**Six-axis camera robot on a wheeled pedestal**

**Who needs it and why**
- Event rental firms film guests in slow motion with a moving action camera. They own the machines, move them between venues and pay for repairs.
- We plan 150 machines a year.

**Filming**
- Camera height: anywhere from 0.8 to 1.5 m above the floor.
- Reach: tool face at least 700 mm from the shoulder axis.
- Sweep: camera speed of 1.2 m/s or more; base swing of at least 300°.
- Payload: 1 kg at the tool face, plus a camera of up to 0.5 kg.
- No loose cables on the arm.

**Moving and setting up**
- One person rolls it through a 700 mm doorway.
- Mass: 70 kg at most.
- It stands free on a level floor, not bolted down.

**Safety and surroundings**
- Indoor halls, with dust and splashed drinks.
- It works behind a barrier. The operator holds a stop control up to 4 m away.
- No stop, mains failure or single fault may drop the arm or tip the machine.
- Staff can push the arm away by hand with the drives off.

**Must fit**
- Tool face to ISO 9409-1-31.5-4-M5.
- Camera mount: two 3 mm fingers with 15 mm round ends on an M5 cross screw.
- 230 V mains through an IEC 60320 C14 inlet; 1000 W rating.

**Repair and cost**
- A rental technician replaces a failed joint drive within half a day, using hand tools.
- Build cost: below €9,000.

**Our shop**
- We have machining, sheet-metal work, welding, painting, printing and electronics assembly. Regular suppliers cover castings, forgings, mouldings, extrusions, rubber, gears, springs, circuit boards and plating.

**Design reasoning**

**What the arm must hold**

The worst case is a level, stretched arm with the 1 kg payload and a 0.5 kg camera on a 0.3 kg mount. My mass estimates are upper arm 0.8 kg, elbow 2.5, forearm 0.9 and wrist 2.6. About the shoulder:

0.8×0.19 + 2.5×0.375 + 0.9×0.54 + 2.6×0.75 + 0.8×0.95 + 1×0.81 = 5.1 kg m, or 50 N m.

The inertia is about 3.5 kg m². Stopping from 90°/s in 0.5 s adds 3.5×3.14 = 11 N m, so the shoulder needs 61 N m for a moment.

**Arm layout**

1. **Links of 375 and 335 mm on a shoulder 807 mm up.** The two links and the 86 mm wrist offset reach 796 mm. Upright, with the tool pointing up, the camera's centre is 1,710 mm above the floor. Shorter links on a taller pedestal would give the same height but less reach.

2. **The upper arm stands 110 mm aside.** With both links in one plane, the forearm would hit the upper arm as it folds. Here the forearm steps back 110 mm, into line with the base axis. The 75 and 70 mm tubes then pass with 110 − 37.5 − 35 = 37.5 mm between them.

3. **Two drive sizes for six joints.** The elbow needs only about 20 N m, so a middle size would do. It would also add a third family of cases, boards and spares, so the elbow gets the shoulder's drive.

**Joint drives**

4. **Strain wave gears with frameless motors.** Planetary gears cost less, but their backlash would show in slow motion, and few leave a central hole for wires. Complete bought actuators would save design work but strain the cost target, so I buy gear and motor sets and turn the cases here.

| Joint | Needed | Gear rated / drive peak | Motor through the gear at 70% |
|---|---|---|---|
| Base | 11 N m, ramp only | 52 / 72 | 0.7×120×0.7 = 59 N m |
| Shoulder | 50, briefly 61 | 52 / 72 | 59, and 72 at peak current |
| Elbow | 20, plus ramp | 52 / 72 | 59 |
| Wrist pitch | (0.8×0.25 + 1×0.1 + 0.9×0.09)×9.81 = 3.7 | 5 / 10 | 0.1×100×0.7 = 7 N m |
| Wrist yaw, roll | under 3 | 5 / 10 | 7 |

   A standard size 20 gear is rated at about 40 N m, too little for the shoulder, so the large joints use the high-torque type. At 150°/s their motors turn at 25×120 = 3,000 rpm.

5. **One crossed roller bearing per output.** It takes thrust and tilting in 8 mm of length. On the base joint's 68 mm roller circle, 61 N m of tilting makes a couple of 0.9 kN. The supplier's rating must confirm this.

6. **A brake on each motor.** A large brake holds 0.6×120 = 72 N m, 1.4 times the static load.

7. **The drive is a cartridge.** It enters its housing from the output end and is held by a ring of screws. The board sits under a cap at the other end, so a board can be changed without parting the arm.

**Housings and links**

8. **Sand-cast A356 housings.** At 150 sets a year, die-casting tools would not pay back, and milling from solid would waste most of the block. Four housing patterns serve six joints. One more makes the forearm bend.

9. **Aluminium tubes between them.** The upper tube is 75 mm with a 3 mm wall, bored to 2.5 mm at its ends. There 61 N m gives 61,000/9,990 = 6 MPa, and at most three times that beside the pin's slot, against a fatigue strength of about 95 MPa for 6061-T6. Bending of the tube moves the camera by 61,000×225/(69,000×440,000)×760 = 0.34 mm at most. Carbon tube would be lighter but costs more, and gains little at this deflection.

10. **Glued spigots with cross pins.** Glue fills the gap and carries the load: 61,000/(π×35²×25) = 0.6 MPa of shear, where epoxy on clean aluminium bears over 10. The pin sets the angle and keeps the tube on if the glue fails.

11. **Rim-and-socket joints.** Each large output rim enters a socket and is held by eight radial M4 screws, with a dowel for angle. A rubber band covers the heads.

**Standing without bolts**

12. **Castors on outriggers.** They stand 351 mm from the centre. The tipping line is 248 mm out, or 233 mm with the wheels trailing inward. At a cautious 55 kg, an eighth under the summed mass, this resists 55×9.81×0.233 = 126 N m. I estimate that the worst ramped stop asks about 100. With castors inside the 392 mm plinth, the lever would be about 165 mm and the resistance 89 N m, so that stop would lift two castors.

13. **A 20 mm ballast plate, low down.** It weighs 14 kg and also takes the outrigger bolts and the braking resistor's heat. Without outriggers, the same resistance would take 126/(9.81×0.165) = 78 kg, over the mass limit.

14. **A welded frame carries the arm; the cover does not.** Four 25×2 mm posts join the floor plate and ballast to a 12 mm arm plate. The cover hangs from its lid, 1 mm clear of the outriggers, so thin folded sheet is enough.

15. **Speed falls with reach.** Software holds the combined speed of the first three axes to 1.5 m/s. That allows 150°/s out to 570 mm and about 90°/s at full stretch.

**Wires and stopping**

16. **Wires run through the joints.** Cable tubes with 14 and 6 mm bores carry three cores. The wires twist by up to ±175°, so no slip rings are needed if the cores last. In the small joints they take that twist within 52 mm, and a life test must show how often they can.

17. **Ramp first, brakes second.** Closing the brakes on a moving arm could lift two castors. A stop therefore ramps the arm down, and the contactors open after 0.6 s. A 300 J capacitor module carries the ramp, which takes about 100 J, through a mains failure.

**Making the pieces**

- Housings, forearm bend: sand cast with one core, then machined. Seats are bored and walls left as cast.
- Cases, shields, seal rings, caps, output flanges, foot, collars, plug, tool flange: turned, then drilled, the radial holes in jigs. Seats that must agree share a chucking where they share an end.
- Rotor shafts and their sealing cups: turned C45, with ground journals and faces.
- Circuit boards: etched FR4, assembled here.
- Link and cable tubes, posts, bands: cut from stock.
- Frame plates, clamp rings, cover, vent hoods, bracket: laser cut, and folded where needed.
- Pronged camera link: printed PA12, as its ribs, slots and nut pocket need no tool.
- Diffuser: milled opal acrylic.
- Bought: gears, motors, bearings, brakes, encoder rings, seals, castors, handles, power supply, safety relay, contactors, buffer module and stop station.

**Assembly and service**

1. Weld the frame; add resistor, buffer, outriggers, rails and castors.
2. Load the electrical tray and screw it to the posts.
3. Lower the welded cover, nut its studs, then bolt down the foot.
4. Build each drive on the bench. Mesh the splines in plain view; the motor half brings the wave generator in last.
5. Fit each drive in its housing, then add its board.
6. Glue and pin the links. Join base joint, shoulder and upper arm on the bench, set them on the foot and build outward, feeding wires through each joint.
7. Fit camera mount, caps and door; set zeros; test earth, stops and stability.

To change a drive, support the arm, take off the cap, unplug and draw back the wires, and remove the board. Roll back the band, undo the link screws and part the link, which bares the ring screws. Undo these and draw the cartridge out.

**Check against the brief**

- Camera height 0.8 to 1.5 m: met, from 807 − 193 = 614 mm with the arm level and the tool pointing down, up to 1.71 m.
- Reach 700 mm: met, 796 mm.
- Sweep 1.2 m/s: met by the 1.5 m/s limit, beyond about 460 mm from the base axis.
- Base swing 300°: met, 350°.
- Payload and camera: to be tested. On estimated masses the shoulder has only 2 N m to spare at rated torque. Second brakes, at my estimate 0.18 kg at the elbow and three of 0.05 kg at the wrist, take (0.18×0.375 + 0.15×0.75)×9.81 = 1.8 N m of that, and their longer housings may take the rest. The shoulder then needs a stronger gear set or a lighter arm. The camera's two hand-set tilts rely on friction; as the clamped PA12 creeps, their grip needs a test with the 0.5 kg camera.
- No loose cables: met, as all wires run inside the arm and the camera has its own battery.
- 700 mm doorway: met, 590 mm with the castor pedals outward. Whether one person can push it over a sill, on 40 mm wheels and by the thin cover's handles, is still to be tried.
- Mass 70 kg: to be weighed. Adding up the groups gives about 63 kg, as the specification says, and second brakes, longer housings and a battery come on top.
- Dust and splashes: missed at the mains inlet and under the foot, otherwise to be tested. The arm has lip seals, O-rings and bands. Through open vents in the pedestal's door, drink could run in onto mains terminals, so a hood covers each group of them. It is welded to the door along its top and sides, and open below. Its mouth of 101×21.5 = 2,170 mm² matches the 2,140 mm² of its slots, but the air has to turn, so cooling has to be tested too. The mains inlet and the 0.3 mm gap between foot and lid are still open to drink: the first needs a hood, the second a seal.
- Stop control at 4 m: missed with the lead on the floor. From its socket 0.37 m down, 4 m across and about 1 m up to the hand make 5.4 m, and the lead has 5 m, so a longer one must be bought.
- No tipping or dropping: to be tested for ramped stops. Missed for a failed brake: each joint has only one, so it can sink once the drives are off. Each joint above the base needs a second brake; its length and its load on the shoulder have to be worked out. A failed drive, logic supply or brake rail still closes the brakes in motion. I estimate that two castors then lift up to 7 mm and settle again. The arm's 8.6 kg carry at most 0.5×8.6×1.5² = 10 J, while overturning takes 23°, or about 0.5×(126 − 50)×0.4 = 15 J. Second brakes stop the arm harder, so this must be tested with them.
- Pushing by hand: missed. With the mains on, all six brakes open together, so someone must support the arm. A selector must free one joint at a time: the base first, as it carries no weight, and any other only while someone holds the arm. Its switch and its link to the drive boards have to be worked out, and pushing then has to be tested. When unplugged, no joint can be freed, because the brakes need power to open. A battery must then feed them; its size has to be worked out.
- Camera mount and inlet: met, with two 3.3 mm slots for the fingers, 15 mm round prongs, an M5 screw and a C14 inlet. Tool face: met for screws, dowel, recess and outside. The flange is 68 mm across, too wide for a tool that centres on the standard's 40 mm rim, so it is turned down to 40 over the last 5 mm.
- 1000 W: met as the supply's rating, 48×21 = 1,008 W. Mains draw with losses is to be tested.
- Drive change in half a day: to be tested.
- Cost: not costed. Two drive sizes, sand castings, stock tubes and component gear sets serve it.

Other weak spots: the arm senses no contact, so it depends on the barrier. Joint ranges and the reach-dependent speed are software limits. A fault there could tip the machine, so a second processor on the controller board checks speed against reach. It reads both encoders of each joint over the signal cable. If the speed is too high, or the readings disagree or stop, it cuts the 24 V feed of safety relay and contactors at once, without relying on the ramp. That closes the brakes in motion, even above 1.5 m/s, so each of these trips has to be tested, and tipping from the highest speed at which it trips. The tray comes out only with arm and cover off, though each unit on it passes through the door.

**Next steps**

The model that follows has no second brakes, selector, battery, longer stop lead, inlet hood or foot seal yet.

1. Work out and test these six.
2. Cost the machine with all of them. Release waits for both steps and for the other tests named above.

design.py (build123d, millimetres) builds the pieces and their assembly, and ends with product, the parts list, where each made piece names the folder of its shop programs. Its other words: bodies: what moves as one, the first standing still; joins: how the copies of a body hold; joints: a tree, each at 0 in the pose drawn; couples: gears, screws, belts and cables; cables: drawn only; order: each copy with the way it comes from, and how far; show: about six seconds of the product at work; beside: lies by the product; yearly: how many are made in a year; spec: the ratings, loads, sizes and flows of such a product; drives: what moves each axis; tools: tool points with their payload. Part 1 of 4:

FILE: design.py
"""Six-axis camera robot on a tapered, wheeled pedestal."""

import math
from collections import namedtuple
from types import SimpleNamespace

from build123d import *


# ---------------------------------------------------------------- links and pose
UPPER_ARM, FOREARM = 375, 335  # between axes
BASE_TURN, SHOULDER_LEAN, ELBOW_BEND, WRIST_PITCH, WRIST_YAW = 14, 27.5, 35.5, 72, 0
TURN_RANGE, SHOULDER_RANGE, ELBOW_RANGE = 175, 110, 150  # each way
SEAM = 1  # running gap between two links
SLIP = 0.04  # on the diameter of a spigot
PRESS = 0.01  # interference of a k5 journal, and of an m6 dowel in its reamed hole
SQUEEZE = 0.3  # on the diameter of rubber in a hole, and on each side of a seal's lip
NIP = 0.2  # a clamping ring stands this far off its seat, so that its screws squeeze the bearing
BOND = 0.1  # glue gap on the diameter of a tube
PILOT = 0.01  # play of an h5 spigot in the H6 bore of a gear
EDGE = 0.5  # lead-in chamfer
SINK = 0.2  # a countersunk head lies this far under its face

# ---------------------------------------------------------------- the two sizes of joint
# A joint's z is its axis. z = 0 is the housing's front face, the output stands out at +z, the side stub points along +x.
LARGE = SimpleNamespace(
    name="Large", barrel=96, stub=95, cap=8, cap_round=2, neck=92,
    core=88, chamber=78, window=54, cap_seat=90, cap_spigot=11, cap_bore=80, cap_wall=2, cap_screw=8,
    rim=76, rim_high=12, recess=54, link_m=4, link_screw=16, link_n=8, link_start=22.5, dowel=4, dowel_r=32.5,
    m=3, ring_n=8, ring_pcd=83, ring_screw=20, head=90, head_deep=18, seat_deep=29,
    main=(60, 76, 8), main_deep=6.5, main_lip=2.5, seal=(64, 72, 4), ring_thick=3, clamp_pcd=48, clamp_screw=8,
    gear=20, spline=70, spline_wide=7.5, spline_pcd=62, spline_n=12, spline_hole=3.5, spline_screw=12, teeth=50.8,
    cup_long=21.3, boss=32, boss_thick=4.3, boss_pcd=24, boss_n=8, boss_m=3, boss_screw=10, hub_long=2,
    motor=(60, 14), motor_long=23, motor_bore=43, air_gap=0.6, rotor_bore=33, motor_rim=1.8, slots=18, poles=20,
    ball="6805", journal=25, ball_od=37, ball_wide=7, ball_inner=28.8, ball_outer=33.2, wave=0.6,
    shaft_bore=18, flat=1, clip=(23.9, 1.2, 29.8), case=72, pilot=71, case_screw=8, shield=5.5, shield_pcd=66, shield_screw=14,
    tube=16, tube_wall=1, tube_stock=17, sleeve=18.5, v_ring=(23, 4.5), backing=(18, 25, 1), magnets=(29, 48), nonius=22.5, read_gap=0.4, jack_pcd=35,
    brake=56, brake_long=12, brake_hub=30, brake_bore=31, lead_r=28.5, lead_hole=9, pillar=17, pillar_af=5.5,
    board=76, board_hole=14, notch=(33, 14), plugs=((-24, 0), (16, 0)), motor_plug=(27.7, 3.5), lead_rim=36.2, wire=2.6, lead=1.6,
    series="high-torque CSG type", ratio=120, rated=52, peak=72, speed=150, torque=0.7, brake_torque=0.6,  # N m and degrees a second
)
SMALL = SimpleNamespace(
    name="Small", barrel=68, stub=67, cap=7, cap_round=1.5, neck=64,
    core=60, chamber=54, window=32, cap_seat=62, cap_spigot=10, cap_bore=55, cap_wall=1.5, cap_screw=6,
    rim=51, rim_high=10, recess=33, link_m=3, link_screw=12, link_n=6, link_start=0, dowel=3, dowel_r=21,
    m=2.5, ring_n=6, ring_pcd=57, ring_screw=14, head=63, head_deep=12.5, seat_deep=22,
    main=(40, 51, 5), main_deep=5, main_lip=2, seal=(43, 48, 3), ring_thick=2, clamp_pcd=29, clamp_screw=8,
    gear=11, spline=40, spline_wide=5, spline_pcd=35, spline_n=6, spline_hole=2.9, spline_screw=10, teeth=27.94,
    cup_long=17.2, boss=17.5, boss_thick=2.4, boss_pcd=12.5, boss_n=6, boss_m=2, boss_screw=6, hub_long=1.6,
    motor=(40, 8), motor_long=15.2, motor_bore=25.5, air_gap=0.4, rotor_bore=17, motor_rim=1.5, slots=12, poles=14,
    ball="6801", journal=12, ball_od=21, ball_wide=5, ball_inner=14.9, ball_outer=18.1, wave=0.5,
    shaft_bore=8.5, flat=0.7, clip=(11.5, 1, 15.4), case=50, pilot=46, case_screw=6, shield=4, shield_pcd=45, shield_screw=10,
    tube=7, tube_wall=0.5, tube_stock=7.5, sleeve=8.6, v_ring=(11.5, 3), backing=(8, 14, 1), magnets=(23.5, 38), nonius=16.4, read_gap=0.8, jack_pcd=28,
    brake=32, brake_long=10, brake_hub=15.5, brake_bore=20.5, lead_r=17.5, lead_hole=6, pillar=15, pillar_af=4,
    board=52, board_hole=6, notch=(20.5, 9), plugs=((-17.5, -2.5), (11, 1)), motor_plug=(20.4, 2.54), lead_rim=25.4, wire=1.4, lead=0.8,
    series="CSF type", ratio=100, rated=5, peak=10, speed=180, torque=0.1, brake_torque=0.14,  # N m and degrees a second
)
PILLAR_ANGLE, SHIELD_ANGLE, MOTOR_LEAD_ANGLE, BRAKE_LEAD_ANGLE, CAP_ANGLE = 30, 90, 120, 240, 60
BOARD, BRAKE_FOOT, MAGNET, BUSH_FLANGE, SHIM = 1.6, 2, 2.5, 0.8, 0.2  # thicknesses
COUNTERFACE_WALL, COUNTERFACE_SEAT = 1.5, 4  # the cup on the rotor shaft's nose
READER = 0.9  # height of the nonius chip
BUS_POSTS, BUS_PITCH, BRAKE_PLUG, LEAD_NOTCH, BRAKE_LEAD = (18.5, 10.5), 2.5, 5.4, 11, 0.8  # on the drive boards
PRY_CUTTER, PRY_DEEP = 8, 1.5  # notches that take a screwdriver to lift a cap

for j in (LARGE, SMALL):  # the stack along the axis, from the output inward
    j.shoulder = j.barrel / 2 + SEAM  # from a barrel's axis to the neck on its stub
    j.offset = j.shoulder + j.rim_high + SEAM  # and to the next housing's front face
    j.link_z = SEAM + j.rim_high / 2
    j.floor = 2  # of the recess in the output flange
    j.main_z = -j.main_deep - j.main[2]
    j.ring_z = -j.main_deep + j.ring_thick
    j.head_z = -j.main_deep - 1 - NIP
    j.boss_z = j.main_z - j.m - 1
    j.spline_z = j.boss_z - j.cup_long
    j.web_z = j.spline_z - j.spline_wide
    j.front_z = j.web_z - j.hub_long - j.ball_wide  # rear side of the front motor bearing
    j.coil = (j.motor_long - j.motor[1]) / 2
    j.stack_z = j.front_z - 1.2 - j.coil  # front side of the laminations
    j.rotor_z = j.stack_z - j.motor[1] - 2  # rear side of the rotor
    j.rear_z = j.rotor_z - 1.5 - j.ball_wide  # rear side of the rear motor bearing
    j.case_z = j.stack_z - j.motor[1] - j.coil - 3
    j.shield_z = j.case_z - j.shield
    j.brake_z = j.shield_z - j.brake_long
    j.board_z = j.shield_z - j.pillar
    j.magnet_z, j.nonius_z = j.board_z + 2, j.board_z + READER + j.read_gap  # faces of the two encoder rings
    j.sleeve_z = j.boss_z - j.boss_thick + 0.2  # the output flange's sleeve ends inside the flexspline's boss, short of the screws' heads
    j.v_ring_z = j.boss_z - j.boss_thick - j.boss_m - j.backing[2]  # the V-ring's back bears on a ring that lies on those heads
    j.lip_z = j.v_ring_z - j.v_ring[1]
    j.nose_z, j.tail_z = j.lip_z - COUNTERFACE_WALL, j.brake_z + 0.5  # ends of the rotor shaft
    j.flats_z = (j.web_z - 0.5, j.shield_z + 0.5)  # where its two flats end
    j.case_screw_z = (j.front_z + j.stack_z) / 2
    j.skirt_z = j.case_screw_z - 1.6 * j.m  # where gear case and drive case meet

# Housings: size, front face to stub axis, stub axis to the cap's face, and the cable window in the stub's floor.
Housing = namedtuple("Housing", "j front back window")
BASE_HOUSING, ARM_HOUSING = Housing(LARGE, 69, 62, LARGE.window), Housing(LARGE, 48, 71, 36)
WRIST_HOUSING, YAW_HOUSING = Housing(SMALL, 36, 57, SMALL.window), Housing(SMALL, 40, 75, SMALL.window)

# ---------------------------------------------------------------- foot, upper arm, forearm
FOOT_D, FOOT_BASE, FOOT_HIGH, FOOT_POCKET, FOOT_SEAT = 130, 15, 59, 15, 17
FOOT_PCD, FOOT_HOLLOW, FOOT_DOWEL, FOOT_SPIGOT, CABLE_HOLE = 110, 80, 6, 124, 40
ARM_TUBE, FOREARM_TUBE, TUBE_WALL, TUBE_SPIGOT = 75, 70, 3, 25
COLLAR_HIGH, COLLAR_TOP, COLLAR_FLANGE = 13, 80, 4
SEAT_WALL, SPIGOT_WALL, TUBE_PIN, ARM_PIN_ANGLE, FOREARM_PIN_ANGLE = 2.5, 3.5, (4, 6), 180, 0  # a tube's bored ends and their cross pins
PIN_SLOT, PIN_FLOAT = TUBE_PIN[0] + SLIP, 0.5  # width of a cross pin's slot, and the pin's room each way along the tube
# The forearm's bend runs through circles, each from (x, z) on the inside of the curve to (x, z) on its outside.
BEND_ROWS = [(48, 13, -48, 13), (48, 17, -47, 42), (49.5, 20.5, -40, 64), (52, 23, -26, 81), (56, 25.5, -5, 92), (61, 26.5, 24, 96), (70, 27, 70, 97)]
BEND_WALL, BEND_BORE, BEND_FLOOR = 4.5, 55, 6
BEND_TOP, FOREARM_SEAM = BEND_ROWS[-1][0], 52  # the tube starts this far from J3 and ends this far from J4

# ---------------------------------------------------------------- tool flange, camera mount and camera, in the frame of J6
TOOL_FACE = 22
ISO_PCD, ISO_RECESS, ISO_RECESS_DEEP, ISO_DOWEL = 31.5, 20, 4, 5  # ISO 9409-1-31.5-4-M5
ISO_RIM, ISO_RIM_HIGH = 40, 5  # the outside on which a tool may centre
BRACKET_T, BRACKET_INSIDE, BRACKET_X, BRACKET_SIDE, BRACKET_EAR = 3, 46, (-22, 154), 19, 13
LINK_PIVOT, CAMERA_PIVOT = (-4, 68), (132, 80)  # (x, z) of the two thumb screws
LINK_TILT, CAMERA_TILT = (0, 205.5), (-85, 67.5)  # each ends where two pieces meet
LINK_WIDE, LINK_BLOCK, LINK_BLOCK_TOP = 34, (108, 163), 50
FINGER, FINGER_SLOT, PRONG, PRONG_R, PRONG_ROOT = 3, 3.3, 9, 7.5, 26  # GoPro-pattern mount: 3 mm fingers with 15 mm round ends on an M5 screw
NUT_FLATS, NUT_HIGH, LINK_SCREW, CAMERA_SCREW = 8, 4, 56, 30
PRONGS_WIDE = FINGER + 2 * (FINGER_SLOT + PRONG)
CAMERA, CAMERA_AT, CAMERA_CORNER = (72, 156, 118), (128, 0, 157), 17
LENS_BOX, LENS_AT, SCREEN, SCREEN_AT = (70, 72, 11), (41, 21), (62, 68), (-37, 15)

# ---------------------------------------------------------------- castor frame
CASTOR_R, CASTOR_D, CASTOR_W, CASTOR_H, CASTOR_TRAIL, CASTOR_HEAD = 351, 40, 16, 55, 15, 32
CASTOR_SWIVELS = (0, 0, 0, -40)
OUTRIGGER_T, OUTRIGGER_OUTLINE = 8, [(145, 30), (255, 30), (285, 54), (325, 54), (380, 27)]
OUTRIGGER_BOLTS, CASTOR_STEM = (165, 220), 8
RAIL_T, RAIL_WIDE, RAIL_LONG, RAIL_OUT, RAIL_BOLTS = 8, 32, 428, 247, (184, 203)
FLOOR_Z = CASTOR_H + OUTRIGGER_T

# ---------------------------------------------------------------- pedestal: half widths over the flats, and heights
CORNER = 20  # every level has its corners cut by this much
PLINTH_HALF, PLINTH_KNEE, DECK_HALF, DECK_Z, PLINTH_T = 196, 106, 150, 168, 1.5
SHELL_LOW, SHELL_TOP, TOP_Z, SHELL_T = 143, 103, 666, 2
WELD_GAP = 0.15
PLINTH_Z = FLOOR_Z + SEAM  # the cover hangs from its lid and stands on nothing
PLINTH_SLOT, PLINTH_SLOT_Z = (84, 20), 83
HANDLE, HANDLE_CUP, HANDLE_Y = (96, 48), (80, 35, 24), 374  # y runs up a shell panel
LIGHT, LIGHT_Y = (8, 175), 253
LIGHT_BACK, LIGHT_STUDS, LIGHT_SPACER, LIGHT_BOARD, LIGHT_PLUG = (22, 204, 3), 192, 12, (18, 204), -84  # both end short of the handle's cup
DOOR, DOOR_Y, DOOR_LAP, DOOR_VENTS = (160, 478), 249, 14, 170  # every unit on the tray passes through it
VENT_HOOD, HOOD_DROP = (98, 90, 23), 10  # over each group of vents and open below; its mouth is as large as their slots
PANEL, PANEL_Y, PANEL_LAP = (100, 260), 205, 14
INLET_Y, PANEL_EARTH, RELEASE_AT, SOCKET_AT, AERIAL_Y = -82, -44, (0, 40), (0, -6), 92  # on the inlet panel
INLET_CUT, INLET_SCREWS, STOP_THREAD, RELEASE_THREAD, SOCKET_THREAD, AERIAL_THREAD = (28, 48), 40, 22, 16, 16, 12
STOP_Y = 450  # over the rear handle, 616 above the floor
STATION, STATION_AT, STATION_BUTTONS, STATION_GLAND, STATION_LEAD = (68, 106, 53), (330, 420), 20, 22, 6  # the operator's corded stop and reset
LID_STUDS, LID_STUD_HOLE, LID_PLAY = (90, 144), 6, 0.3
FLOOR_T, FLOOR_HALF, DECK_OPENING = 4, 193.5, 131
POST, POST_WALL, POST_AT, ARM_PLATE_T, ARM_PLATE_HALF = 25, 2, 77, 12, 90
BALLAST_T, BALLAST_HALF, BALLAST_OPENING = 20, 175, POST_AT + POST / 2 + WELD_GAP  # the posts are welded into its corners
TRAY, TRAY_T, TRAY_Z, TRAY_SCREWS = (179, 475), 2, 170, (20, 440)
SUPPLY, SUPPLY_AT, SUPPLY_HOLES, SUPPLY_PLATE = (105, 218, 63), (0, 146), (50, 150), (70, 249)  # on the tray
DIN_RAIL, DIN_AT, DIN_SCREWS, DIN_BACK = (106, 35, 7.5), (-10, 322), 70, 3  # EN 60715 top-hat rail
CONTACTOR, CONTACTORS_X, RELAY, RELAY_X = (35, 85, 65), (-29, 6.2), (22.5, 99, 114), 35.2  # along the rail
END_STOP, END_STOP_X = (6, 45, 32), 49.7
EARTHS_AT, TAB = [(-48, 266), (48, 266)], 6
RESISTOR, RESISTOR_AT = (28, 66, 24), (112, 20)  # on the ballast, which takes its heat
BUFFER, BUFFER_AT = (64, 124, 60), (0, -126)  # across the front of the ballast, away from the resistor
CONTROLLER, CONTROLLER_AT, CONTROLLER_HOLES, CONTROLLER_PILLAR = (120, 90), (0, 421), (110, 80), 8
CONTROLLER_PLUGS = dict(supply=(-43, -36), bus=(-28, -36), brakes=(-10, -36), resistor=(10, -36), safety=(36, -36),
                        arm=(-38, 36), signal=(-19, 37), light=(10, 36), aerial=(40, 25))

SHELL_LEAN = math.degrees(math.atan2(SHELL_LOW - SHELL_TOP, TOP_Z - SHELL_T - DECK_Z))
SHELL_LONG = math.hypot(SHELL_LOW - SHELL_TOP, TOP_Z - SHELL_T - DECK_Z)
POST_Z = FLOOR_Z + FLOOR_T
POST_LONG = TOP_Z - SHELL_T - ARM_PLATE_T - POST_Z

# ---------------------------------------------------------------- metric screws
PITCH = {2: 0.4, 2.5: 0.45, 3: 0.5, 4: 0.7, 5: 0.8, 6: 1, 8: 1.25, 10: 1.5}
CLEAR = {2: 2.4, 2.5: 2.9, 3: 3.4, 4: 4.5, 5: 5.5, 6: 6.6, 8: 9}
CAP_HEAD = {2: 3.8, 2.5: 4.5, 3: 5.5, 4: 7, 5: 8.5, 6: 10, 8: 13}
HEX_KEY = {2: 1.5, 2.5: 2, 3: 2.5, 4: 3, 5: 4, 6: 5, 8: 6}
SUNK_HEAD = 2.24  # times the thread, ISO 10642
STUD_FLANGE, EARTH_WASHER, LID_WASHER = 0.8, 0.5, 0.8
CLINCH = {3: (4.2, 6.3, 1.5), 4: (5.4, 7.9, 2), 5: (6.4, 8.7, 2)}  # self-clinching nuts: shank, body and height
RIVET_HOLE, RIVET_HEAD, RIVET_LONG = 6, 1, 10  # blind rivet nut M4

UP, DOWN = (Align.CENTER, Align.CENTER, Align.MIN), (Align.CENTER, Align.CENTER, Align.MAX)
FLIP = Rot(180, 0, 0)


# ================================================================ features that many pieces share
def circle_of(count, diameter, z, start=0, flip=False):
    """Places on a bolt circle; each one's z points out of the face."""
    return [Rot(0, 0, start + 360 * k / count) * Pos(diameter / 2, 0, z) * (FLIP if flip else Pos()) for k in range(count)]


def spokes(count, diameter, z, start=0):
    """Places round a cylinder; each one's z points radially outward."""
    return [Rot(0, 0, start + 360 * k / count) * Pos(diameter / 2, 0, z) * Rot(0, 90, 0) for k in range(count)]


def grid(wide, high, z=0, at=(0, 0), rows=2):
    return [Pos(at[0] + s * wide / 2, at[1] + high * (k / (rows - 1) - 0.5), z) for k in range(rows) for s in (-1, 1)]


def within(frames, places):
    return [frame * place for frame in frames for place in places]


Holes = namedtuple("Holes", "name places d depth tap thread sink ream", defaults=(0, 0, 0, False))


def tapped(name, places, m, thread, through=False):
    return Holes(name, places, round(m - PITCH[m], 2), thread + (0 if through else 2 * PITCH[m]), m, thread)


def clearance(name, places, m, depth, sunk=False):
    return Holes(name, places, CLEAR[m], depth, sink=round(SUNK_HEAD * m + 2 * SINK, 2) if sunk else 0)


def reamed(name, places, d, depth):
    return Holes(name, places, d, depth, ream=True)


def clinched(name, places, m, depth):
    return Holes(name, places, CLINCH[m][0], depth)


def drill(groups):
    for holes in groups:
        with Locations(*holes.places):
            if holes.sink:
                with Locations((0, 0, EDGE)):
                    CounterSinkHole(holes.d / 2, holes.sink / 2 + EDGE, holes.depth + EDGE, 90)
            else:
                Hole(holes.d / 2, holes.depth)
            if holes.tap:
                Hole(holes.tap / 2, holes.thread)


def section(corners):
    """Half section of a turned piece from (diameter, z) corners. A third number chamfers the corner, or rounds it if negative."""
    with BuildSketch(Plane.XZ) as half:
        Polygon(*dict.fromkeys((c[0] / 2, c[1]) for c in corners), align=None)
        for d, z, size in (c for c in corners if len(c) == 3):
            corner = half.vertices().sort_by_distance((d / 2, z, 0))[0]
            chamfer(corner, size) if size > 0 else fillet(corner, -size)
    return half.sketch


def ring_section(bore, outside, z0, z1):
    return section([(bore, z0), (outside, z0), (outside, z1), (bore, z1)])


def octagon(half, corner=CORNER):
    with BuildSketch() as outline:
        Rectangle(2 * half, 2 * half)
        chamfer(outline.vertices(), corner)
    return outline.sketch


# A flange folds up from the edge a to b of a sheet, whose metal lies left of that edge. Its outline has x along the edge and y away from the bend.
Flange = namedtuple("Flange", "a b angle outline")
Sheet = namedtuple("Sheet", "t flat flanges", defaults=((),))


def setback(t, angle):
    return 2 * t * math.tan(math.radians(angle / 2))  # every bend has an inner radius of one thickness


def fold(sheet):
    extrude(sheet.flat, amount=sheet.t, dir=(0, 0, 1))
    for a, b, angle, outline in sheet.flanges:
        along = Vector(*a) - Vector(*b)
        edge = Plane((Vector(*a) + Vector(*b)) / 2, x_dir=along, z_dir=(0, 0, 1))
        with BuildSketch(edge.location * Rot(90, 0, 0), mode=Mode.PRIVATE) as cut_edge:
            Rectangle(along.length, sheet.t, align=(Align.CENTER, Align.MIN))
        revolve(cut_edge.sketch, Axis(edge.origin + Vector(0, 0, 2 * sheet.t), along), angle)
        leg = Plane(edge.location * Pos(0, 0, 2 * sheet.t) * Rot(angle, 0, 0) * Pos(0, 0, -2 * sheet.t))
        extrude(leg * outline, amount=sheet.t, dir=leg.z_dir)


def strip(low, high, long):
    with BuildSketch() as outline:
        Polygon((-low / 2, 0), (low / 2, 0), (high / 2, long), (-high / 2, long), align=None)
    return outline.sketch


# ================================================================ where the screws of a joint sit
def ring_places(j, z):
    return circle_of(j.ring_n, j.ring_pcd, z, 180 / j.ring_n)


def link_places(j, diameter):
    return spokes(j.link_n, diameter, j.link_z, j.link_start)


def clamp_places(j, z):
    return circle_of(6, j.clamp_pcd, z, flip=True)


def boss_places(j, z):
    return circle_of(j.boss_n, j.boss_pcd, z, flip=True)


def spline_places(j, z):
    return circle_of(j.spline_n, j.spline_pcd, z, flip=True)


def case_places(j, diameter):
    return spokes(4, diameter, j.case_screw_z, 45)


def shield_places(j, z):
    return circle_of(3, j.shield_pcd, z, SHIELD_ANGLE, flip=True)


def pillar_places(j, z):
    return circle_of(3, j.shield_pcd, z, PILLAR_ANGLE, flip=True)


def lead_places(j):
    return circle_of(1, 2 * j.lead_r, j.shield_z, MOTOR_LEAD_ANGLE, flip=True)


def cap_places(j, diameter):
    return spokes(3, diameter, 1.6 * j.m, CAP_ANGLE)  # outside the O-ring


def pry_places(j):
    return circle_of(2, j.cap_seat + PRY_CUTTER + 0.8, 0, CAP_ANGLE + 30)


def tube_seat(tube):
    return tube - 2 * SEAT_WALL


def spigot_holes(tube, z, angle, frame=Pos(), wall=SPIGOT_WALL):
    """For the cross pin that clocks a glued tube and keeps it on."""
    return [reamed("cross pin", within([frame], spokes(1, tube_seat(tube) - BOND, z, angle)), TUBE_PIN[0] - PRESS, wall + 0.5)]


def dowel_place(j):
    return Pos(0, j.dowel_r, j.rim_high - j.dowel - 0.5)


def rear_face(h):
    return -(h.front + h.back - h.j.cap)


def mate(h):
    """The frame of the output flange that sits in this housing's stub."""
    return Pos(h.j.offset, 0, -h.front) * Rot(0, -90, 0)


def on_stub(h, x=0):
    return Pos(x, 0, -h.front) * Rot(0, 90, 0)


def socket_corners(j):
    """Neck and socket that take an output flange, in that flange's frame."""
    return [(j.rim, j.rim_high), (j.rim, SEAM, EDGE), (j.neck, SEAM, EDGE), (j.neck, j.rim_high + SEAM)]


def socket_holes(j, frame=Pos(), dowel_deep=7):
    return [clearance("link screws", within([frame], link_places(j, j.neck)), j.link_m, (j.neck - j.rim) / 2 + 0.5, sunk=True),
            reamed("dowel", [frame * Pos(0, j.dowel_r, j.rim_high) * FLIP], j.dowel + 0.05, dowel_deep)]


def rim_holes(j):
    return [tapped("link screws", link_places(j, j.rim), j.link_m, (j.rim - j.recess) / 2 + 0.5, through=True),
            reamed("dowel", [Pos(0, j.dowel_r, j.rim_high)], j.dowel - PRESS, j.dowel + 1)]


# ================================================================ castings
def housing_room(h, stock=0):
    """The cored hollow of a housing; stock is left on the bores that are machined."""
    j, rear = h.j, rear_face(h)
    with BuildPart() as room:
        with Locations(on_stub(h)):
            Cylinder(j.chamber / 2, j.core / 2 - 0.5, align=UP)
        split(bisect_by=Plane.XY.offset(-j.seat_deep - 1), keep=Keep.BOTTOM)
        split(bisect_by=Plane.XY.offset(rear + j.cap_spigot + 3), keep=Keep.TOP)
        with Locations(on_stub(h)):
            Cylinder(h.window / 2, j.offset, align=UP)
        seat, mouth = j.main[1] - 2 * stock, j.cap_seat - 2 * stock
        recess = seat if stock else j.head + 0.5
        revolve(section([(0, 1), (recess, 1), (recess, -j.head_deep), (seat, -j.head_deep), (seat, -j.seat_deep),
                         (j.core, -j.seat_deep, -2), (j.core, rear + j.cap_spigot + 1), (mouth, rear + j.cap_spigot + 1), (mouth, rear - 1), (0, rear - 1)]), Axis.Z)
    return room.part


def housing_holes(h):
    j = h.j
    holes = [tapped("ring screws", ring_places(j, -j.head_deep), j.m, j.ring_screw - j.head_deep - j.ring_z + 1),
             clearance("cap screws", within([Pos(0, 0, rear_face(h))], cap_places(j, j.barrel)), j.m, (j.barrel - j.cap_seat) / 2 + 0.5, sunk=True)]
    return holes + socket_holes(j, mate(h))


def make_housing(h):
    j = h.j
    with BuildPart() as housing:  # sand cast, bored at both ends and at the stub
        Cylinder(j.barrel / 2, -rear_face(h), align=DOWN)
        with Locations(on_stub(h)):
            Cylinder(j.stub / 2, j.shoulder, align=UP)
        revolve(mate(h) * section([(0, j.rim_high), *socket_corners(j), (0, j.rim_high + SEAM)]), Axis((0, 0, -h.front), (1, 0, 0)))
        add(housing_room(h), mode=Mode.SUBTRACT)
        for d, z in ((j.cap_seat, rear_face(h)), (j.main[1], -j.head_deep)):  # lead-ins for the cap's O-ring and the gear case
            inward = EDGE if z < -j.seat_deep else -EDGE
            revolve(section([(0, z), (d + 2 * EDGE, z), (d, z + inward), (0, z + inward)]), Axis.Z, mode=Mode.SUBTRACT)
        drill(housing_holes(h))
    return housing.part


def bend_body(rows, wall=0):
    with BuildPart() as body:
        for xi, zi, xo, zo in rows:
            inner, outer = Vector(xi, 0, zi), Vector(xo, 0, zo)
            with BuildSketch(Plane((inner + outer) / 2, x_dir=inner - outer, z_dir=(inner - outer).cross(Vector(0, 1, 0)))):
                Circle((inner - outer).length / 2 - wall)
        loft()
    return body.part


def bend_room():
    j, floor, half = LARGE, LARGE.rim_high + BEND_FLOOR, BEND_BORE / 2 + BEND_WALL
    with BuildPart() as room:
        add(bend_body([(j.barrel / 2 - 1, floor, 1 - j.barrel / 2, floor), *BEND_ROWS[2:-1], (BEND_TOP - 4, j.offset - half - 1, BEND_TOP - 4, j.offset + half + 1)], BEND_WALL))
        Cylinder(j.window / 2, floor + 2, align=UP)
        with Locations(Pos(BEND_TOP - 6, 0, j.offset) * Rot(0, 90, 0)):
            Cylinder(BEND_BORE / 2, TUBE_SPIGOT + 7, align=UP)
    return room.part


BEND_END = Pos(BEND_TOP, 0, LARGE.offset) * Rot(0, 90, 0)


def bend_holes():
    return socket_holes(LARGE) + spigot_holes(FOREARM_TUBE, TUBE_SPIGOT / 2, FOREARM_PIN_ANGLE, BEND_END, (tube_seat(FOREARM_TUBE) - BEND_BORE) / 2)


def make_forearm_bend():
    j, spigot = LARGE, tube_seat(FOREARM_TUBE) - BOND
    with BuildPart() as bend:  # sand cast; socket and spigot are machined
        add(bend_body(BEND_ROWS))
        revolve(section([(0, j.rim_high), *socket_corners(j), (0, j.rim_high + SEAM)]), Axis.Z)
        revolve(BEND_END * section([(0, 0), (spigot, 0), (spigot, TUBE_SPIGOT, EDGE), (0, TUBE_SPIGOT)]), Axis((0, 0, j.offset), (1, 0, 0)))
        add(bend_room(), mode=Mode.SUBTRACT)
        drill(bend_holes())
    return bend.part


# ================================================================ turned pieces: each has a section and its holes
def make_turned(corners, holes=(), grooves=()):
    with BuildPart() as piece:
        revolve(section(corners), Axis.Z)
        for bottom, z0, z1 in grooves:
            revolve(ring_section(bottom, bottom + 8, z0, z1), Axis.Z, mode=Mode.SUBTRACT)
        drill(holes)
    return piece.part


def gear_case_section(j):
    """It carries the output bearing and the circular spline; the drive case brings the wave generator in last, from the rear."""
    od, lip, clear, shelf = j.main[1] - SLIP, j.main[1] - 2 * j.main_lip, round(j.teeth + 2), j.spline_z + 9
    return [(j.main[1], j.head_z, EDGE), (j.head, j.head_z, EDGE), (j.head, -j.head_deep, 0.3), (od, -j.head_deep), (od, j.skirt_z, EDGE), (j.pilot, j.skirt_z, EDGE), (j.pilot, j.web_z),
            (j.spline + 2 * EDGE, j.web_z), (j.spline + PILOT, j.web_z + EDGE), (j.spline + PILOT, j.spline_z), (clear, j.spline_z), (clear, shelf), (lip, shelf), (lip, j.main_z), (j.main[1], j.main_z)]


def gear_case_holes(j):
    od = j.main[1] - SLIP
    return [clearance("ring screws", ring_places(j, j.head_z), j.m, j.head_deep + j.head_z), tapped("spline screws", spline_places(j, j.spline_z), j.m, j.spline_screw - j.spline_wide + 1),
            clearance("case screws", case_places(j, od), j.m, (od - j.pilot) / 2 + 0.5, sunk=True)]


def make_gear_case(j):
    return make_turned(gear_case_section(j), gear_case_holes(j))


def drive_case_section(j):
    od, pilot, stator, hub, face, step = j.main[1] - 0.2, j.pilot - 2 * PILOT, j.motor[0] + 0.05, round(j.teeth + 1), j.web_z - j.m - 0.5, j.skirt_z - 2
    return [(hub, j.web_z - 0.6, 0.3), (hub, face), (pilot, face, EDGE), (pilot, j.skirt_z), (od, j.skirt_z), (od, step), (j.case, step + (j.case - od) / 2), (j.case, j.case_z, EDGE),
            (stator, j.case_z, EDGE), (stator, j.stack_z), (j.motor[0] - j.motor_rim, j.stack_z), (j.motor[0] - j.motor_rim, j.front_z),
            (j.ball_od, j.front_z, EDGE), (j.ball_od, j.front_z + j.ball_wide), (j.ball_outer + 0.5, j.front_z + j.ball_wide), (j.ball_outer + 0.5, j.web_z - 0.6)]


def drive_case_holes(j):
    return [tapped("shield screws", shield_places(j, j.case_z), j.m, j.shield_screw - j.shield - BRAKE_FOOT + 1),
            tapped("case screws", case_places(j, j.pilot - 2 * PILOT), j.m, (j.pilot - j.motor[0] + j.motor_rim) / 2 + 0.3, through=True)]


def make_drive_case(j):
    return make_turned(drive_case_section(j), drive_case_holes(j))


def output_flange_section(j):
    bore, sleeve = j.tube + SLIP, j.sleeve - PILOT  # the sleeve centres the flexspline, and is turned with the bearing's seat
    return [(bore, j.floor, 0.3), (j.recess, j.floor), (j.recess, j.rim_high, EDGE), (j.rim - SLIP, j.rim_high, EDGE), (j.rim - SLIP, 0, 0.3), (j.seal[0], 0),
            (j.seal[0], -j.main_deep, EDGE), (j.main[0], -j.main_deep), (j.main[0], j.main_z + NIP, EDGE), (j.boss, j.main_z + NIP), (j.boss, j.boss_z + SHIM, 0.3),
            (sleeve, j.boss_z + SHIM), (sleeve, j.sleeve_z, 0.3), (bore, j.sleeve_z)]


def output_flange_holes(j):
    return [*rim_holes(j), tapped("clamp screws", clamp_places(j, j.main_z + NIP), j.m, j.clamp_screw - j.m + 1.5),
            tapped("flexspline screws", boss_places(j, j.boss_z + SHIM), j.boss_m, j.boss_screw - j.boss_thick + 1)]


def make_output_flange(j):
    return make_turned(output_flange_section(j), output_flange_holes(j))


def seal_ring_section(j):
    lip, seat, under = j.main[1] - 2 * j.main_lip - 0.4, -SEAM - j.seal[2], j.head_z + NIP
    return [(j.seal[1], -SEAM, 0.3), (j.rim, -SEAM, 0.3), (j.rim, j.ring_z), (j.head, j.ring_z, 0.3), (j.head, under, 0.3), (j.main[1] + SLIP, under, 0.3),
            (j.main[1] + SLIP, -j.main_deep), (lip, -j.main_deep), (lip, seat), (j.seal[1], seat)]


def seal_ring_holes(j):
    return [clearance("ring screws", ring_places(j, j.ring_z), j.m, j.ring_z - j.head_z - NIP)]


def make_seal_ring(j):
    return make_turned(seal_ring_section(j), seal_ring_holes(j))


def clamp_ring_sheet(j):
    with BuildSketch() as flat:
        Circle(j.main[0] / 2 + j.main_lip - 0.25)
        Circle(j.boss / 2 + 0.2, mode=Mode.SUBTRACT)
    return Sheet(j.m, flat.sketch)


def clamp_ring_holes(j):
    return [clearance("clamp screws", clamp_places(j, 0), j.m, j.m, sunk=True)]


def rotor_shaft_section(j, stock=0):
    journal, collar, seat, face = j.journal + PRESS + 2 * stock, j.ball_inner - 0.2, j.rotor_bore - SLIP, j.stack_z + 2
    return [(j.shaft_bore, j.nose_z), (journal, j.nose_z, EDGE + stock), (journal, j.front_z), (collar, j.front_z), (collar, face + 1.5), (j.rotor_bore + 3, face + 1.5), (j.rotor_bore + 3, face),
            (seat, face), (seat, j.rotor_z, EDGE), (collar, j.rotor_z), (collar, j.rear_z + j.ball_wide), (journal, j.rear_z + j.ball_wide), (journal, j.tail_z, EDGE + stock), (j.shaft_bore, j.tail_z)]


def clip_groove(j):
    return j.clip[0], j.spline_z, j.spline_z + j.clip[1] + 0.1  # DIN 471


def make_rotor_shaft(j):
    with BuildPart() as shaft:
        add(make_turned(rotor_shaft_section(j), grooves=[clip_groove(j)]))
        for z, way in zip(j.flats_z, (Align.MIN, Align.MAX)):  # flats for the wave generator and the brake's hub
            with Locations((j.journal / 2 - j.flat, 0, z)):
                Box(5, j.journal, 20, align=(Align.MIN, Align.CENTER, way), mode=Mode.SUBTRACT)
    return shaft.part


def counterface_section(j, stock=0):
    """A cup over the flatted nose of the rotor shaft: its ground face is whole to the 26 and 13.5 that the V-rings V-16A and V-7A ask for."""
    seat, outside, mouth = j.journal + SLIP, j.journal + 2 * COUNTERFACE_WALL, j.nose_z - COUNTERFACE_SEAT
    return [(j.shaft_bore, j.lip_z + stock, 0.3 + stock), (outside, j.lip_z + stock, 0.3 + stock), (outside, mouth, 0.3), (seat, mouth, 0.3), (seat, j.nose_z), (j.shaft_bore, j.nose_z)]


def make_counterface(j):
    return make_turned(counterface_section(j))


def end_shield_section(j):
    face, plug = j.rear_z + j.ball_wide, j.motor[0] + 0.05 - SLIP
    return [(j.ball_od + SLIP, face, EDGE), (j.ball_od + 4.5, face, 0.3), (j.ball_od + 4.5, j.case_z + 1.8), (plug, j.case_z + 1.8, EDGE), (plug, j.case_z), (j.case, j.case_z, 0.3),
            (j.case, j.shield_z, 0.3), (j.ball_outer + 0.5, j.shield_z), (j.ball_outer + 0.5, j.rear_z - j.wave), (j.ball_od + SLIP, j.rear_z - j.wave)]


def end_shield_holes(j):
    return [clearance("shield screws", shield_places(j, j.shield_z), j.m, j.shield), tapped("pillars", pillar_places(j, j.shield_z), j.m, j.shield, through=True),
            Holes("motor leads", lead_places(j), j.lead_hole, j.shield + 1.8)]


def make_end_shield(j):
    return make_turned(end_shield_section(j), end_shield_holes(j))


def cap_section(j):
    return [(0, -j.cap), (j.barrel, -j.cap, -j.cap_round), (j.barrel, 0, 0.3), (j.cap_seat - 0.1, 0), (j.cap_seat - 0.1, j.cap_spigot, EDGE), (j.cap_bore, j.cap_spigot, EDGE),
            (j.cap_bore, j.cap_wall - j.cap), (0, j.cap_wall - j.cap)]


def cap_groove(j):
    return j.cap_seat - 2.4, j.cap_spigot - 3.5, j.cap_spigot - 1.4  # for a 1.5 cord, squeezed by a fifth


def cap_holes(j):
    return [tapped("cap screws", cap_places(j, j.cap_seat), j.m, (j.cap_seat - j.cap_bore) / 2 + 0.5, through=True)]


def make_cap(j):
    with BuildPart() as cap:
        add(make_turned(cap_section(j), cap_holes(j), [cap_groove(j)]))
        with Locations(*pry_places(j)):
            Cylinder(PRY_CUTTER / 2, PRY_DEEP, align=DOWN, mode=Mode.SUBTRACT)
    return cap.part


FOOT_UNDER = LARGE.rim_high + SEAM + FOOT_HIGH + SHELL_T  # in the frame of J1's flange, whose z points down
FOOT_BOLTS = circle_of(4, FOOT_PCD, FOOT_UNDER - SHELL_T - FOOT_SEAT, flip=True)


def foot_section():
    j, lid = LARGE, FOOT_UNDER - SHELL_T  # the spigot passes through the lid and stands on the bare arm plate
    return [(j.window, j.rim_high), *socket_corners(j), (j.barrel, j.rim_high + SEAM), (FOOT_D, lid - FOOT_BASE), (FOOT_D, lid - LID_PLAY, EDGE), (FOOT_SPIGOT, lid - LID_PLAY),
            (FOOT_SPIGOT, FOOT_UNDER, EDGE), (FOOT_HOLLOW, FOOT_UNDER, EDGE), (FOOT_HOLLOW, j.rim_high + 10), (j.window, j.rim_high + 10)]


def foot_holes():
    return [*socket_holes(LARGE, dowel_deep=6), clearance("foot bolts", FOOT_BOLTS, 8, FOOT_SEAT + SHELL_T), reamed("dowels", circle_of(2, FOOT_PCD, FOOT_UNDER, 45), FOOT_DOWEL + 0.05, 11)]


def make_foot():
    with BuildPart() as foot:
        add(make_turned(foot_section(), foot_holes()))
        with BuildSketch(Plane.XY.offset(FOOT_UNDER - SHELL_T - FOOT_SEAT)):  # bolt pockets
            with PolarLocations(FOOT_PCD / 2 + 10, 4):
                SlotCenterToCenter(20, FOOT_POCKET)
        extrude(amount=-FOOT_HIGH, mode=Mode.SUBTRACT)
    return foot.part


def spigot_corners(tube, z):
    """The hollow spigot of a collar or plug, from the seam at z into its tube."""
    spigot, bore = tube_seat(tube) - BOND, tube_seat(tube) - 2 * SPIGOT_WALL
    return [(spigot, z), (spigot, z - TUBE_SPIGOT, EDGE), (bore, z - TUBE_SPIGOT, EDGE), (bore, -4)]


def rim_corners(j):
    """The rim of a collar or plug, which enters a housing's socket as an output flange does."""
    return [(j.recess, -4, EDGE), (j.recess, j.rim_high, EDGE), (j.rim - SLIP, j.rim_high, EDGE), (j.rim - SLIP, SEAM - 0.2)]


def collar_section():
    return [*rim_corners(LARGE), (LARGE.stub, SEAM - 0.2), (LARGE.stub, -COLLAR_FLANGE), (COLLAR_TOP, -COLLAR_HIGH), *spigot_corners(ARM_TUBE, -COLLAR_HIGH)]


def collar_holes():
    return rim_holes(LARGE) + spigot_holes(ARM_TUBE, -COLLAR_HIGH - TUBE_SPIGOT / 2, ARM_PIN_ANGLE)


def make_tube_collar():
    return make_turned(collar_section(), collar_holes())


PLUG_SEAM = SMALL.offset - FOREARM_SEAM


def plug_section():
    return [*rim_corners(SMALL), (SMALL.barrel, SEAM - 0.2), (FOREARM_TUBE, PLUG_SEAM + 2), (FOREARM_TUBE, PLUG_SEAM), *spigot_corners(FOREARM_TUBE, PLUG_SEAM)]


def plug_holes():
    return rim_holes(SMALL) + spigot_holes(FOREARM_TUBE, PLUG_SEAM - TUBE_SPIGOT / 2, FOREARM_PIN_ANGLE)


def make_forearm_plug():
    return make_turned(plug_section(), plug_holes())


def tool_flange_section():
    j = SMALL
    return [(0, j.rim_high), *socket_corners(j), (j.barrel, j.rim_high + SEAM, 0.3), (j.barrel, TOOL_FACE - ISO_RIM_HIGH, 1), (ISO_RIM, TOOL_FACE - ISO_RIM_HIGH), (ISO_RIM, TOOL_FACE, EDGE), (ISO_RECESS, TOOL_FACE, EDGE),
            (ISO_RECESS, TOOL_FACE - ISO_RECESS_DEEP), (0, TOOL_FACE - ISO_RECESS_DEEP)]


def tool_flange_holes():
    return [*socket_holes(SMALL, dowel_deep=5), tapped("tool screws", circle_of(4, ISO_PCD, TOOL_FACE, 45), 5, 8.3), reamed("tool dowel", circle_of(1, ISO_PCD, TOOL_FACE), ISO_DOWEL, 6)]


def make_tool_flange():
    return make_turned(tool_flange_section(), tool_flange_holes())


# ================================================================ tubes, bands and boards
LinkTube = namedtuple("LinkTube", "d long pin_angle")
UPPER_TUBE = LinkTube(ARM_TUBE, UPPER_ARM - 2 * (LARGE.offset + COLLAR_HIGH), ARM_PIN_ANGLE)
LOWER_TUBE = LinkTube(FOREARM_TUBE, FOREARM - BEND_TOP - FOREARM_SEAM, FOREARM_PIN_ANGLE)


def make_tube(outside, wall, z0, z1):
    with BuildPart() as tube:
        with BuildSketch(Plane.XY.offset(z0)):
            Circle(outside / 2)
            Circle(outside / 2 - wall, mode=Mode.SUBTRACT)
        extrude(amount=z1 - z0)
    return tube.part


def link_tube_section(tube):
    seat, bore, deep = tube_seat(tube.d), tube.d - 2 * TUBE_WALL, TUBE_SPIGOT + 1  # both ends are faced, and bored H9
    return [(seat, 0, EDGE), (tube.d, 0), (tube.d, tube.long), (seat, tube.long, EDGE), (seat, tube.long - deep), (bore, tube.long - deep - 1), (bore, deep + 1), (seat, deep)]


def pin_places(tube, diameter):
    return [place for z in (TUBE_SPIGOT / 2, tube.long - TUBE_SPIGOT / 2) for place in spokes(1, diameter, z, tube.pin_angle)]


def make_link_tube(tube):
    with BuildPart() as piece:
        revolve(section(link_tube_section(tube)), Axis.Z)
        with BuildSketch(*pin_places(tube, tube.d)):  # the shoulder alone sets a spigot's depth and the pin only its angle; epoxy fills the slot's ends
            SlotCenterToCenter(2 * PIN_FLOAT, PIN_SLOT)
        extrude(amount=-SEAT_WALL - 0.5, mode=Mode.SUBTRACT)
    return piece.part


def cable_tube_seats(j):
    """Its ground ends, each from the tip to a shoulder: for the output flange, and for the output's encoder ring."""
    return (j.floor, j.sleeve_z), (j.nonius_z + BUSH_FLANGE, j.tail_z - 0.5)


def make_cable_tube(j):
    bore, ((top, front), (end, rear)) = j.tube - 2 * j.tube_wall, cable_tube_seats(j)
    return make_turned([(bore, top), (j.tube, top, 0.2), (j.tube, front), (j.tube_stock, front), (j.tube_stock, rear), (j.tube, rear), (j.tube, end, 0.2), (bore, end)])


def make_band(j):
    return make_tube(j.barrel, (j.barrel - round(0.978 * j.neck, 1)) / 2, SEAM + 0.3, SEAM + j.rim_high - 0.2)  # rubber, stretched over the link screws


def drive_board_holes(j):
    return [(FLIP * place).position for place in pillar_places(j, 0)]


def make_drive_board(j, posts=True):
    with BuildPart() as board:
        with BuildSketch():
            Circle(j.board / 2)
            Circle(j.board_hole / 2, mode=Mode.SUBTRACT)
            with Locations((j.notch[0] + 10, 0)):  # the wires to the stub pass here
                RectangleRounded(20, j.notch[1], 1.5, mode=Mode.SUBTRACT)
            with Locations(*drive_board_holes(j)):
                Circle(j.m / 2 + 0.1, mode=Mode.SUBTRACT)
            if posts and j is LARGE:  # under the M3 screws of the bus posts
                with Locations(*[(BUS_POSTS[0], s * BUS_POSTS[1]) for s in (-1, 1)]):
                    Circle(1.6, mode=Mode.SUBTRACT)
            for angle, wide in ((MOTOR_LEAD_ANGLE, LEAD_NOTCH), (BRAKE_LEAD_ANGLE, LEAD_NOTCH / 2)):  # motor and brake leads come up to terminals on the cap's side
                with PolarLocations(j.lead_rim + 4.6, 1, -angle):
                    RectangleRounded(10, wide, 0.6, mode=Mode.SUBTRACT)
        extrude(amount=BOARD)
    return board.part


LIGHT_HOLES = [Pos(0, s * LIGHT_STUDS / 2) for s in (-1, 1)]


def make_board(size, holes):
    with BuildPart() as board:
        with BuildSketch():
            RectangleRounded(*size, 2)
            with Locations(*holes):
                Circle(1.6, mode=Mode.SUBTRACT)
        extrude(amount=BOARD)
    return board.part


def make_diffuser():
    with BuildPart() as diffuser:
        with BuildSketch(Plane.XY.offset(SHELL_T)):
            RectangleRounded(*LIGHT_BACK[:2], 3)
            with Locations(*LIGHT_HOLES):
                Circle(2.5, mode=Mode.SUBTRACT)
        extrude(amount=LIGHT_BACK[2])
        with BuildSketch():
            SlotOverall(LIGHT[1], LIGHT[0], rotation=90)
        extrude(amount=SHELL_T)
    return diffuser.part


# ================================================================ sheet and plate
def make_sheet(sheet, holes=()):
    with BuildPart() as piece:
        fold(sheet)
        drill(holes)
    return piece.part


def tab_screws(size, at=(0, 0), z=0):
    """The two screws beyond the ends of a unit."""
    return [Pos(at[0], at[1] + s * (size[1] / 2 + TAB), z) for s in (-1, 1)]


def floor_plate_sheet():
    with BuildSketch() as flat:
        add(octagon(FLOOR_HALF))
        with Locations(*within(circle_of(4, 0, 0, 45), [Pos(r, 0) for r in OUTRIGGER_BOLTS])):
            Circle(CLEAR[8] / 2, mode=Mode.SUBTRACT)
        with GridLocations(20, 1, 5, 1):  # air inlet
            SlotOverall(100, 8, rotation=90, mode=Mode.SUBTRACT)
    return Sheet(FLOOR_T, flat.sketch)


def ballast_sheet():
    with BuildSketch() as flat:
        RectangleRounded(2 * BALLAST_HALF, 2 * BALLAST_HALF, 10)
        RectangleRounded(2 * BALLAST_OPENING, 2 * BALLAST_OPENING, 2 * POST_WALL, mode=Mode.SUBTRACT)
    return Sheet(BALLAST_T, flat.sketch)


BUFFER_PLACE = Pos(*BUFFER_AT) * Rot(0, 0, 90)
BALLAST_HOLES = [tapped("outrigger bolts", within(circle_of(4, 0, BALLAST_T, 45), [Pos(r, 0) for r in OUTRIGGER_BOLTS]), 8, BALLAST_T, through=True),
                 tapped("resistor screws", tab_screws(RESISTOR, RESISTOR_AT, BALLAST_T), 4, 8),
                 tapped("buffer screws", within([BUFFER_PLACE], tab_screws(BUFFER, z=BALLAST_T)), 4, 8)]


def arm_plate_sheet():
    with BuildSketch() as flat:
        RectangleRounded(2 * ARM_PLATE_HALF, 2 * ARM_PLATE_HALF, 4)
        Circle(CABLE_HOLE / 2, mode=Mode.SUBTRACT)
    return Sheet(ARM_PLATE_T, flat.sketch)

ARM_PLATE_HOLES = [tapped("foot bolts", circle_of(4, FOOT_PCD, ARM_PLATE_T), 8, ARM_PLATE_T, through=True), reamed("dowels", circle_of(2, FOOT_PCD, ARM_PLATE_T, 135), FOOT_DOWEL - PRESS, ARM_PLATE_T),
                   Holes("lid studs", grid(*LID_STUDS, ARM_PLATE_T), LID_STUD_HOLE, ARM_PLATE_T)]
POST_HOLES = [Holes("rivet nuts", [Pos(-POST / 2, 0, TRAY_Z - POST_Z + y) * Rot(0, -90, 0) for y in TRAY_SCREWS], RIVET_HOLE, POST_WALL + 0.5)]


def make_post():
    with BuildPart() as post:
        with BuildSketch():
            RectangleRounded(POST, POST, 2 * POST_WALL)
            RectangleRounded(POST - 2 * POST_WALL, POST - 2 * POST_WALL, POST_WALL, mode=Mode.SUBTRACT)
        extrude(amount=POST_LONG)
        drill(POST_HOLES)
    return post.part


def outrigger_sheet():
    with BuildSketch() as flat:
        Polygon(*[(x, -y) for x, y in OUTRIGGER_OUTLINE], *reversed(OUTRIGGER_OUTLINE), align=None)
        fillet(flat.vertices(), 8)
        with Locations(*[(r, 0) for r in OUTRIGGER_BOLTS]):
            Circle(CLEAR[8] / 2, mode=Mode.SUBTRACT)
    return Sheet(OUTRIGGER_T, flat.sketch)


RAIL_HOLES = [tapped("rail bolts", [Pos(0, s * y, RAIL_T) for s in (-1, 1) for y in RAIL_BOLTS], 6, RAIL_T, through=True)]
OUTRIGGER_HOLES = [tapped("castor", [Pos(CASTOR_R, 0, OUTRIGGER_T)], CASTOR_STEM, OUTRIGGER_T, through=True),
                   clearance("rail bolts", [Rot(0, 0, -45 * s) * Pos(RAIL_OUT, s * y, OUTRIGGER_T) for s in (-1, 1) for y in RAIL_BOLTS], 6, OUTRIGGER_T)]


def rail_sheet():
    with BuildSketch() as flat:
        RectangleRounded(RAIL_WIDE, RAIL_LONG, 10)
    return Sheet(RAIL_T, flat.sketch)


def lid_sheet():
    with BuildSketch() as flat:
        add(octagon(SHELL_TOP))
        Circle(FOOT_SPIGOT / 2 + 0.5, mode=Mode.SUBTRACT)
    return Sheet(SHELL_T, flat.sketch)


def deck_sheet():
    with BuildSketch() as flat:
        add(octagon(DECK_HALF))
        add(octagon(DECK_OPENING), mode=Mode.SUBTRACT)
    return Sheet(PLINTH_T, flat.sketch)


# A shell panel's outer face lies on z = 0 and y runs up it. Front and rear carry the cut corners as flanges; the seams are TIG welded and ground.
def shell_sheet(face):
    lean = math.radians(SHELL_LEAN)
    angle = math.degrees(math.acos((math.cos(lean) + 2 * math.tan(lean) * math.sin(lean)) / math.sqrt(2 + 4 * math.tan(lean) ** 2)))
    seam = setback(SHELL_T, angle) / 2 + WELD_GAP / 2
    folded = face in ("front", "rear")
    inset = CORNER + (setback(SHELL_T, angle) if folded else seam)
    low, top = (SHELL_LOW - inset, 0.25), (SHELL_TOP - inset, SHELL_LONG - (0.2 if folded else 0))
    corners = [low, top, (-top[0], top[1]), (-low[0], low[1])]
    with BuildSketch() as flat:
        Polygon(*corners, align=None)
        if folded:
            with Locations((0, HANDLE_Y)):
                RectangleRounded(HANDLE_CUP[0] + 0.4, HANDLE_CUP[1] + 0.4, 2, mode=Mode.SUBTRACT)
        if face == "front":
            with Locations((0, LIGHT_Y)):
                SlotOverall(LIGHT[1] + 0.8, LIGHT[0] + 0.8, rotation=90, mode=Mode.SUBTRACT)
        if face == "rear":  # for the stop button, to IEC 60947-5-1
            with Locations((0, STOP_Y)):
                Circle((STOP_THREAD + 0.3) / 2, mode=Mode.SUBTRACT)
        if face in ("rear", "door"):
            (wide, high), y, lap = (PANEL, PANEL_Y, PANEL_LAP) if face == "rear" else (DOOR, DOOR_Y, DOOR_LAP)
            with Locations((0, y)):
                RectangleRounded(wide - 2 * lap, high - 2 * lap, 4, mode=Mode.SUBTRACT)
    leg = strip(math.dist(low, top), math.dist(low, top), CORNER * math.sqrt(2) - setback(SHELL_T, angle) - seam)
    return Sheet(SHELL_T, flat.sketch, [Flange(*corners[:2], angle, leg), Flange(*corners[2:], angle, leg)] if folded else [])


def door_screws(z, y=0):
    return grid(DOOR[0] - DOOR_LAP, DOOR[1] - DOOR_LAP, z, (0, y), rows=4)


def panel_screws(z, y=0):
    return grid(PANEL[0] - PANEL_LAP, PANEL[1] - PANEL_LAP, z, (0, y), rows=3)


SHELL_HOLES = dict(rear=[clinched("panel nuts", panel_screws(SHELL_T, PANEL_Y), 4, SHELL_T)], door=[clinched("door nuts", door_screws(SHELL_T, DOOR_Y), 4, SHELL_T)])


def plinth_sheet(face):
    corner, seam = face == "corner", setback(PLINTH_T, 45) + WELD_GAP
    run, rise = (PLINTH_HALF - DECK_HALF) * (math.sqrt(2) if corner else 1), DECK_Z - PLINTH_T - PLINTH_KNEE
    angle = math.degrees(math.atan2(run, rise))
    low, top = (CORNER * math.sqrt(2) - seam,) * 2 if corner else (2 * (PLINTH_HALF - CORNER) - seam, 2 * (DECK_HALF - CORNER) - seam)
    wall, slope = PLINTH_KNEE - PLINTH_Z - setback(PLINTH_T, angle), math.hypot(run, rise) - setback(PLINTH_T, angle)
    with BuildSketch() as flat:
        add(strip(low, low, wall))
        if face == "slot":
            with Locations((0, PLINTH_SLOT_Z - PLINTH_Z)):
                RectangleRounded(*PLINTH_SLOT, 4, mode=Mode.SUBTRACT)
    knee = low - (low - top) * setback(PLINTH_T, angle) / math.hypot(run, rise)
    return Sheet(PLINTH_T, flat.sketch, [Flange((low / 2, wall), (-low / 2, wall), angle, strip(knee, top, slope - 0.05))])


def door_sheet():
    with BuildSketch() as flat:
        RectangleRounded(*DOOR, 6)
        with Locations(*door_screws(0)):
            Circle(CLEAR[4] / 2, mode=Mode.SUBTRACT)
        with Locations((0, -DOOR_VENTS), (0, DOOR_VENTS)):
            with GridLocations(1, 11, 1, 6):  # vents
                SlotOverall(90, 4, mode=Mode.SUBTRACT)
    return Sheet(SHELL_T, flat.sketch)


def vent_hood_sheet():
    (wide, high, deep), t = VENT_HOOD, PLINTH_T
    x, y, leg = wide / 2, high / 2, deep - 2 * t
    with BuildSketch() as flat:
        Rectangle(wide, high)
    side_long, top_long = high + 2 * (t - WELD_GAP), wide + 4 * t  # the sides meet the top, and the corners are welded shut
    side, top = strip(side_long, side_long, leg), strip(top_long, top_long, leg)
    return Sheet(t, flat.sketch, [Flange((x, -y), (x, y), 90, side), Flange((x, y), (-x, y), 90, top), Flange((-x, y), (-x, -y), 90, side)])


def inlet_panel_sheet():
    with BuildSketch() as flat:
        RectangleRounded(*PANEL, 6)
        with Locations(*panel_screws(0)):
            Circle(CLEAR[4] / 2, mode=Mode.SUBTRACT)
        with Locations((0, INLET_Y)):  # IEC 60320 C14 inlet with switch and fuse
            RectangleRounded(*INLET_CUT, 1.5, mode=Mode.SUBTRACT)
        for at, d in ((RELEASE_AT, RELEASE_THREAD), (SOCKET_AT, SOCKET_THREAD), ((0, AERIAL_Y), AERIAL_THREAD)):  # the button's hole is to IEC 60947-5-1
            with Locations(at):
                Circle((d + 0.3) / 2, mode=Mode.SUBTRACT)
    return Sheet(SHELL_T, flat.sketch)


def inlet_screws(z):
    return [Pos(s * INLET_SCREWS / 2, INLET_Y, z) for s in (-1, 1)]


def din_screws(at=(0, 0), z=0):
    return [Pos(at[0] + s * DIN_SCREWS / 2, at[1], z) for s in (-1, 1)]


TRAY_FIXINGS = [Pos(s * POST_AT, y) for s in (-1, 1) for y in TRAY_SCREWS]
TRAY_NUTS = [*tab_screws(SUPPLY, SUPPLY_AT), *din_screws(DIN_AT), *[Pos(*at) for at in EARTHS_AT]]
PANEL_HOLES = [clinched("inlet nuts", inlet_screws(SHELL_T), 3, SHELL_T)]
TRAY_HOLES = [clinched("nuts", within([Pos(0, 0, TRAY_T)], TRAY_NUTS), 4, TRAY_T), clinched("pillars", grid(*CONTROLLER_HOLES, TRAY_T, CONTROLLER_AT), 3, TRAY_T)]


def tray_sheet():
    with BuildSketch() as flat:
        with Locations((0, TRAY[1] / 2)):
            RectangleRounded(*TRAY, 5)
        with Locations(*TRAY_FIXINGS):
            Circle(CLEAR[4] / 2, mode=Mode.SUBTRACT)
        with Locations(*grid(*SUPPLY_HOLES, 0, SUPPLY_AT)):  # room for the heads of the supply's screws
            Circle(5, mode=Mode.SUBTRACT)
    return Sheet(TRAY_T, flat.sketch)


def supply_plate_sheet():
    with BuildSketch() as flat:  # the supply is screwed to it from behind, and it to the tray from the door's side
        RectangleRounded(*SUPPLY_PLATE, 5)
        with Locations(*grid(*SUPPLY_HOLES), *tab_screws(SUPPLY)):
            Circle(CLEAR[4] / 2, mode=Mode.SUBTRACT)
    return Sheet(TRAY_T, flat.sketch)
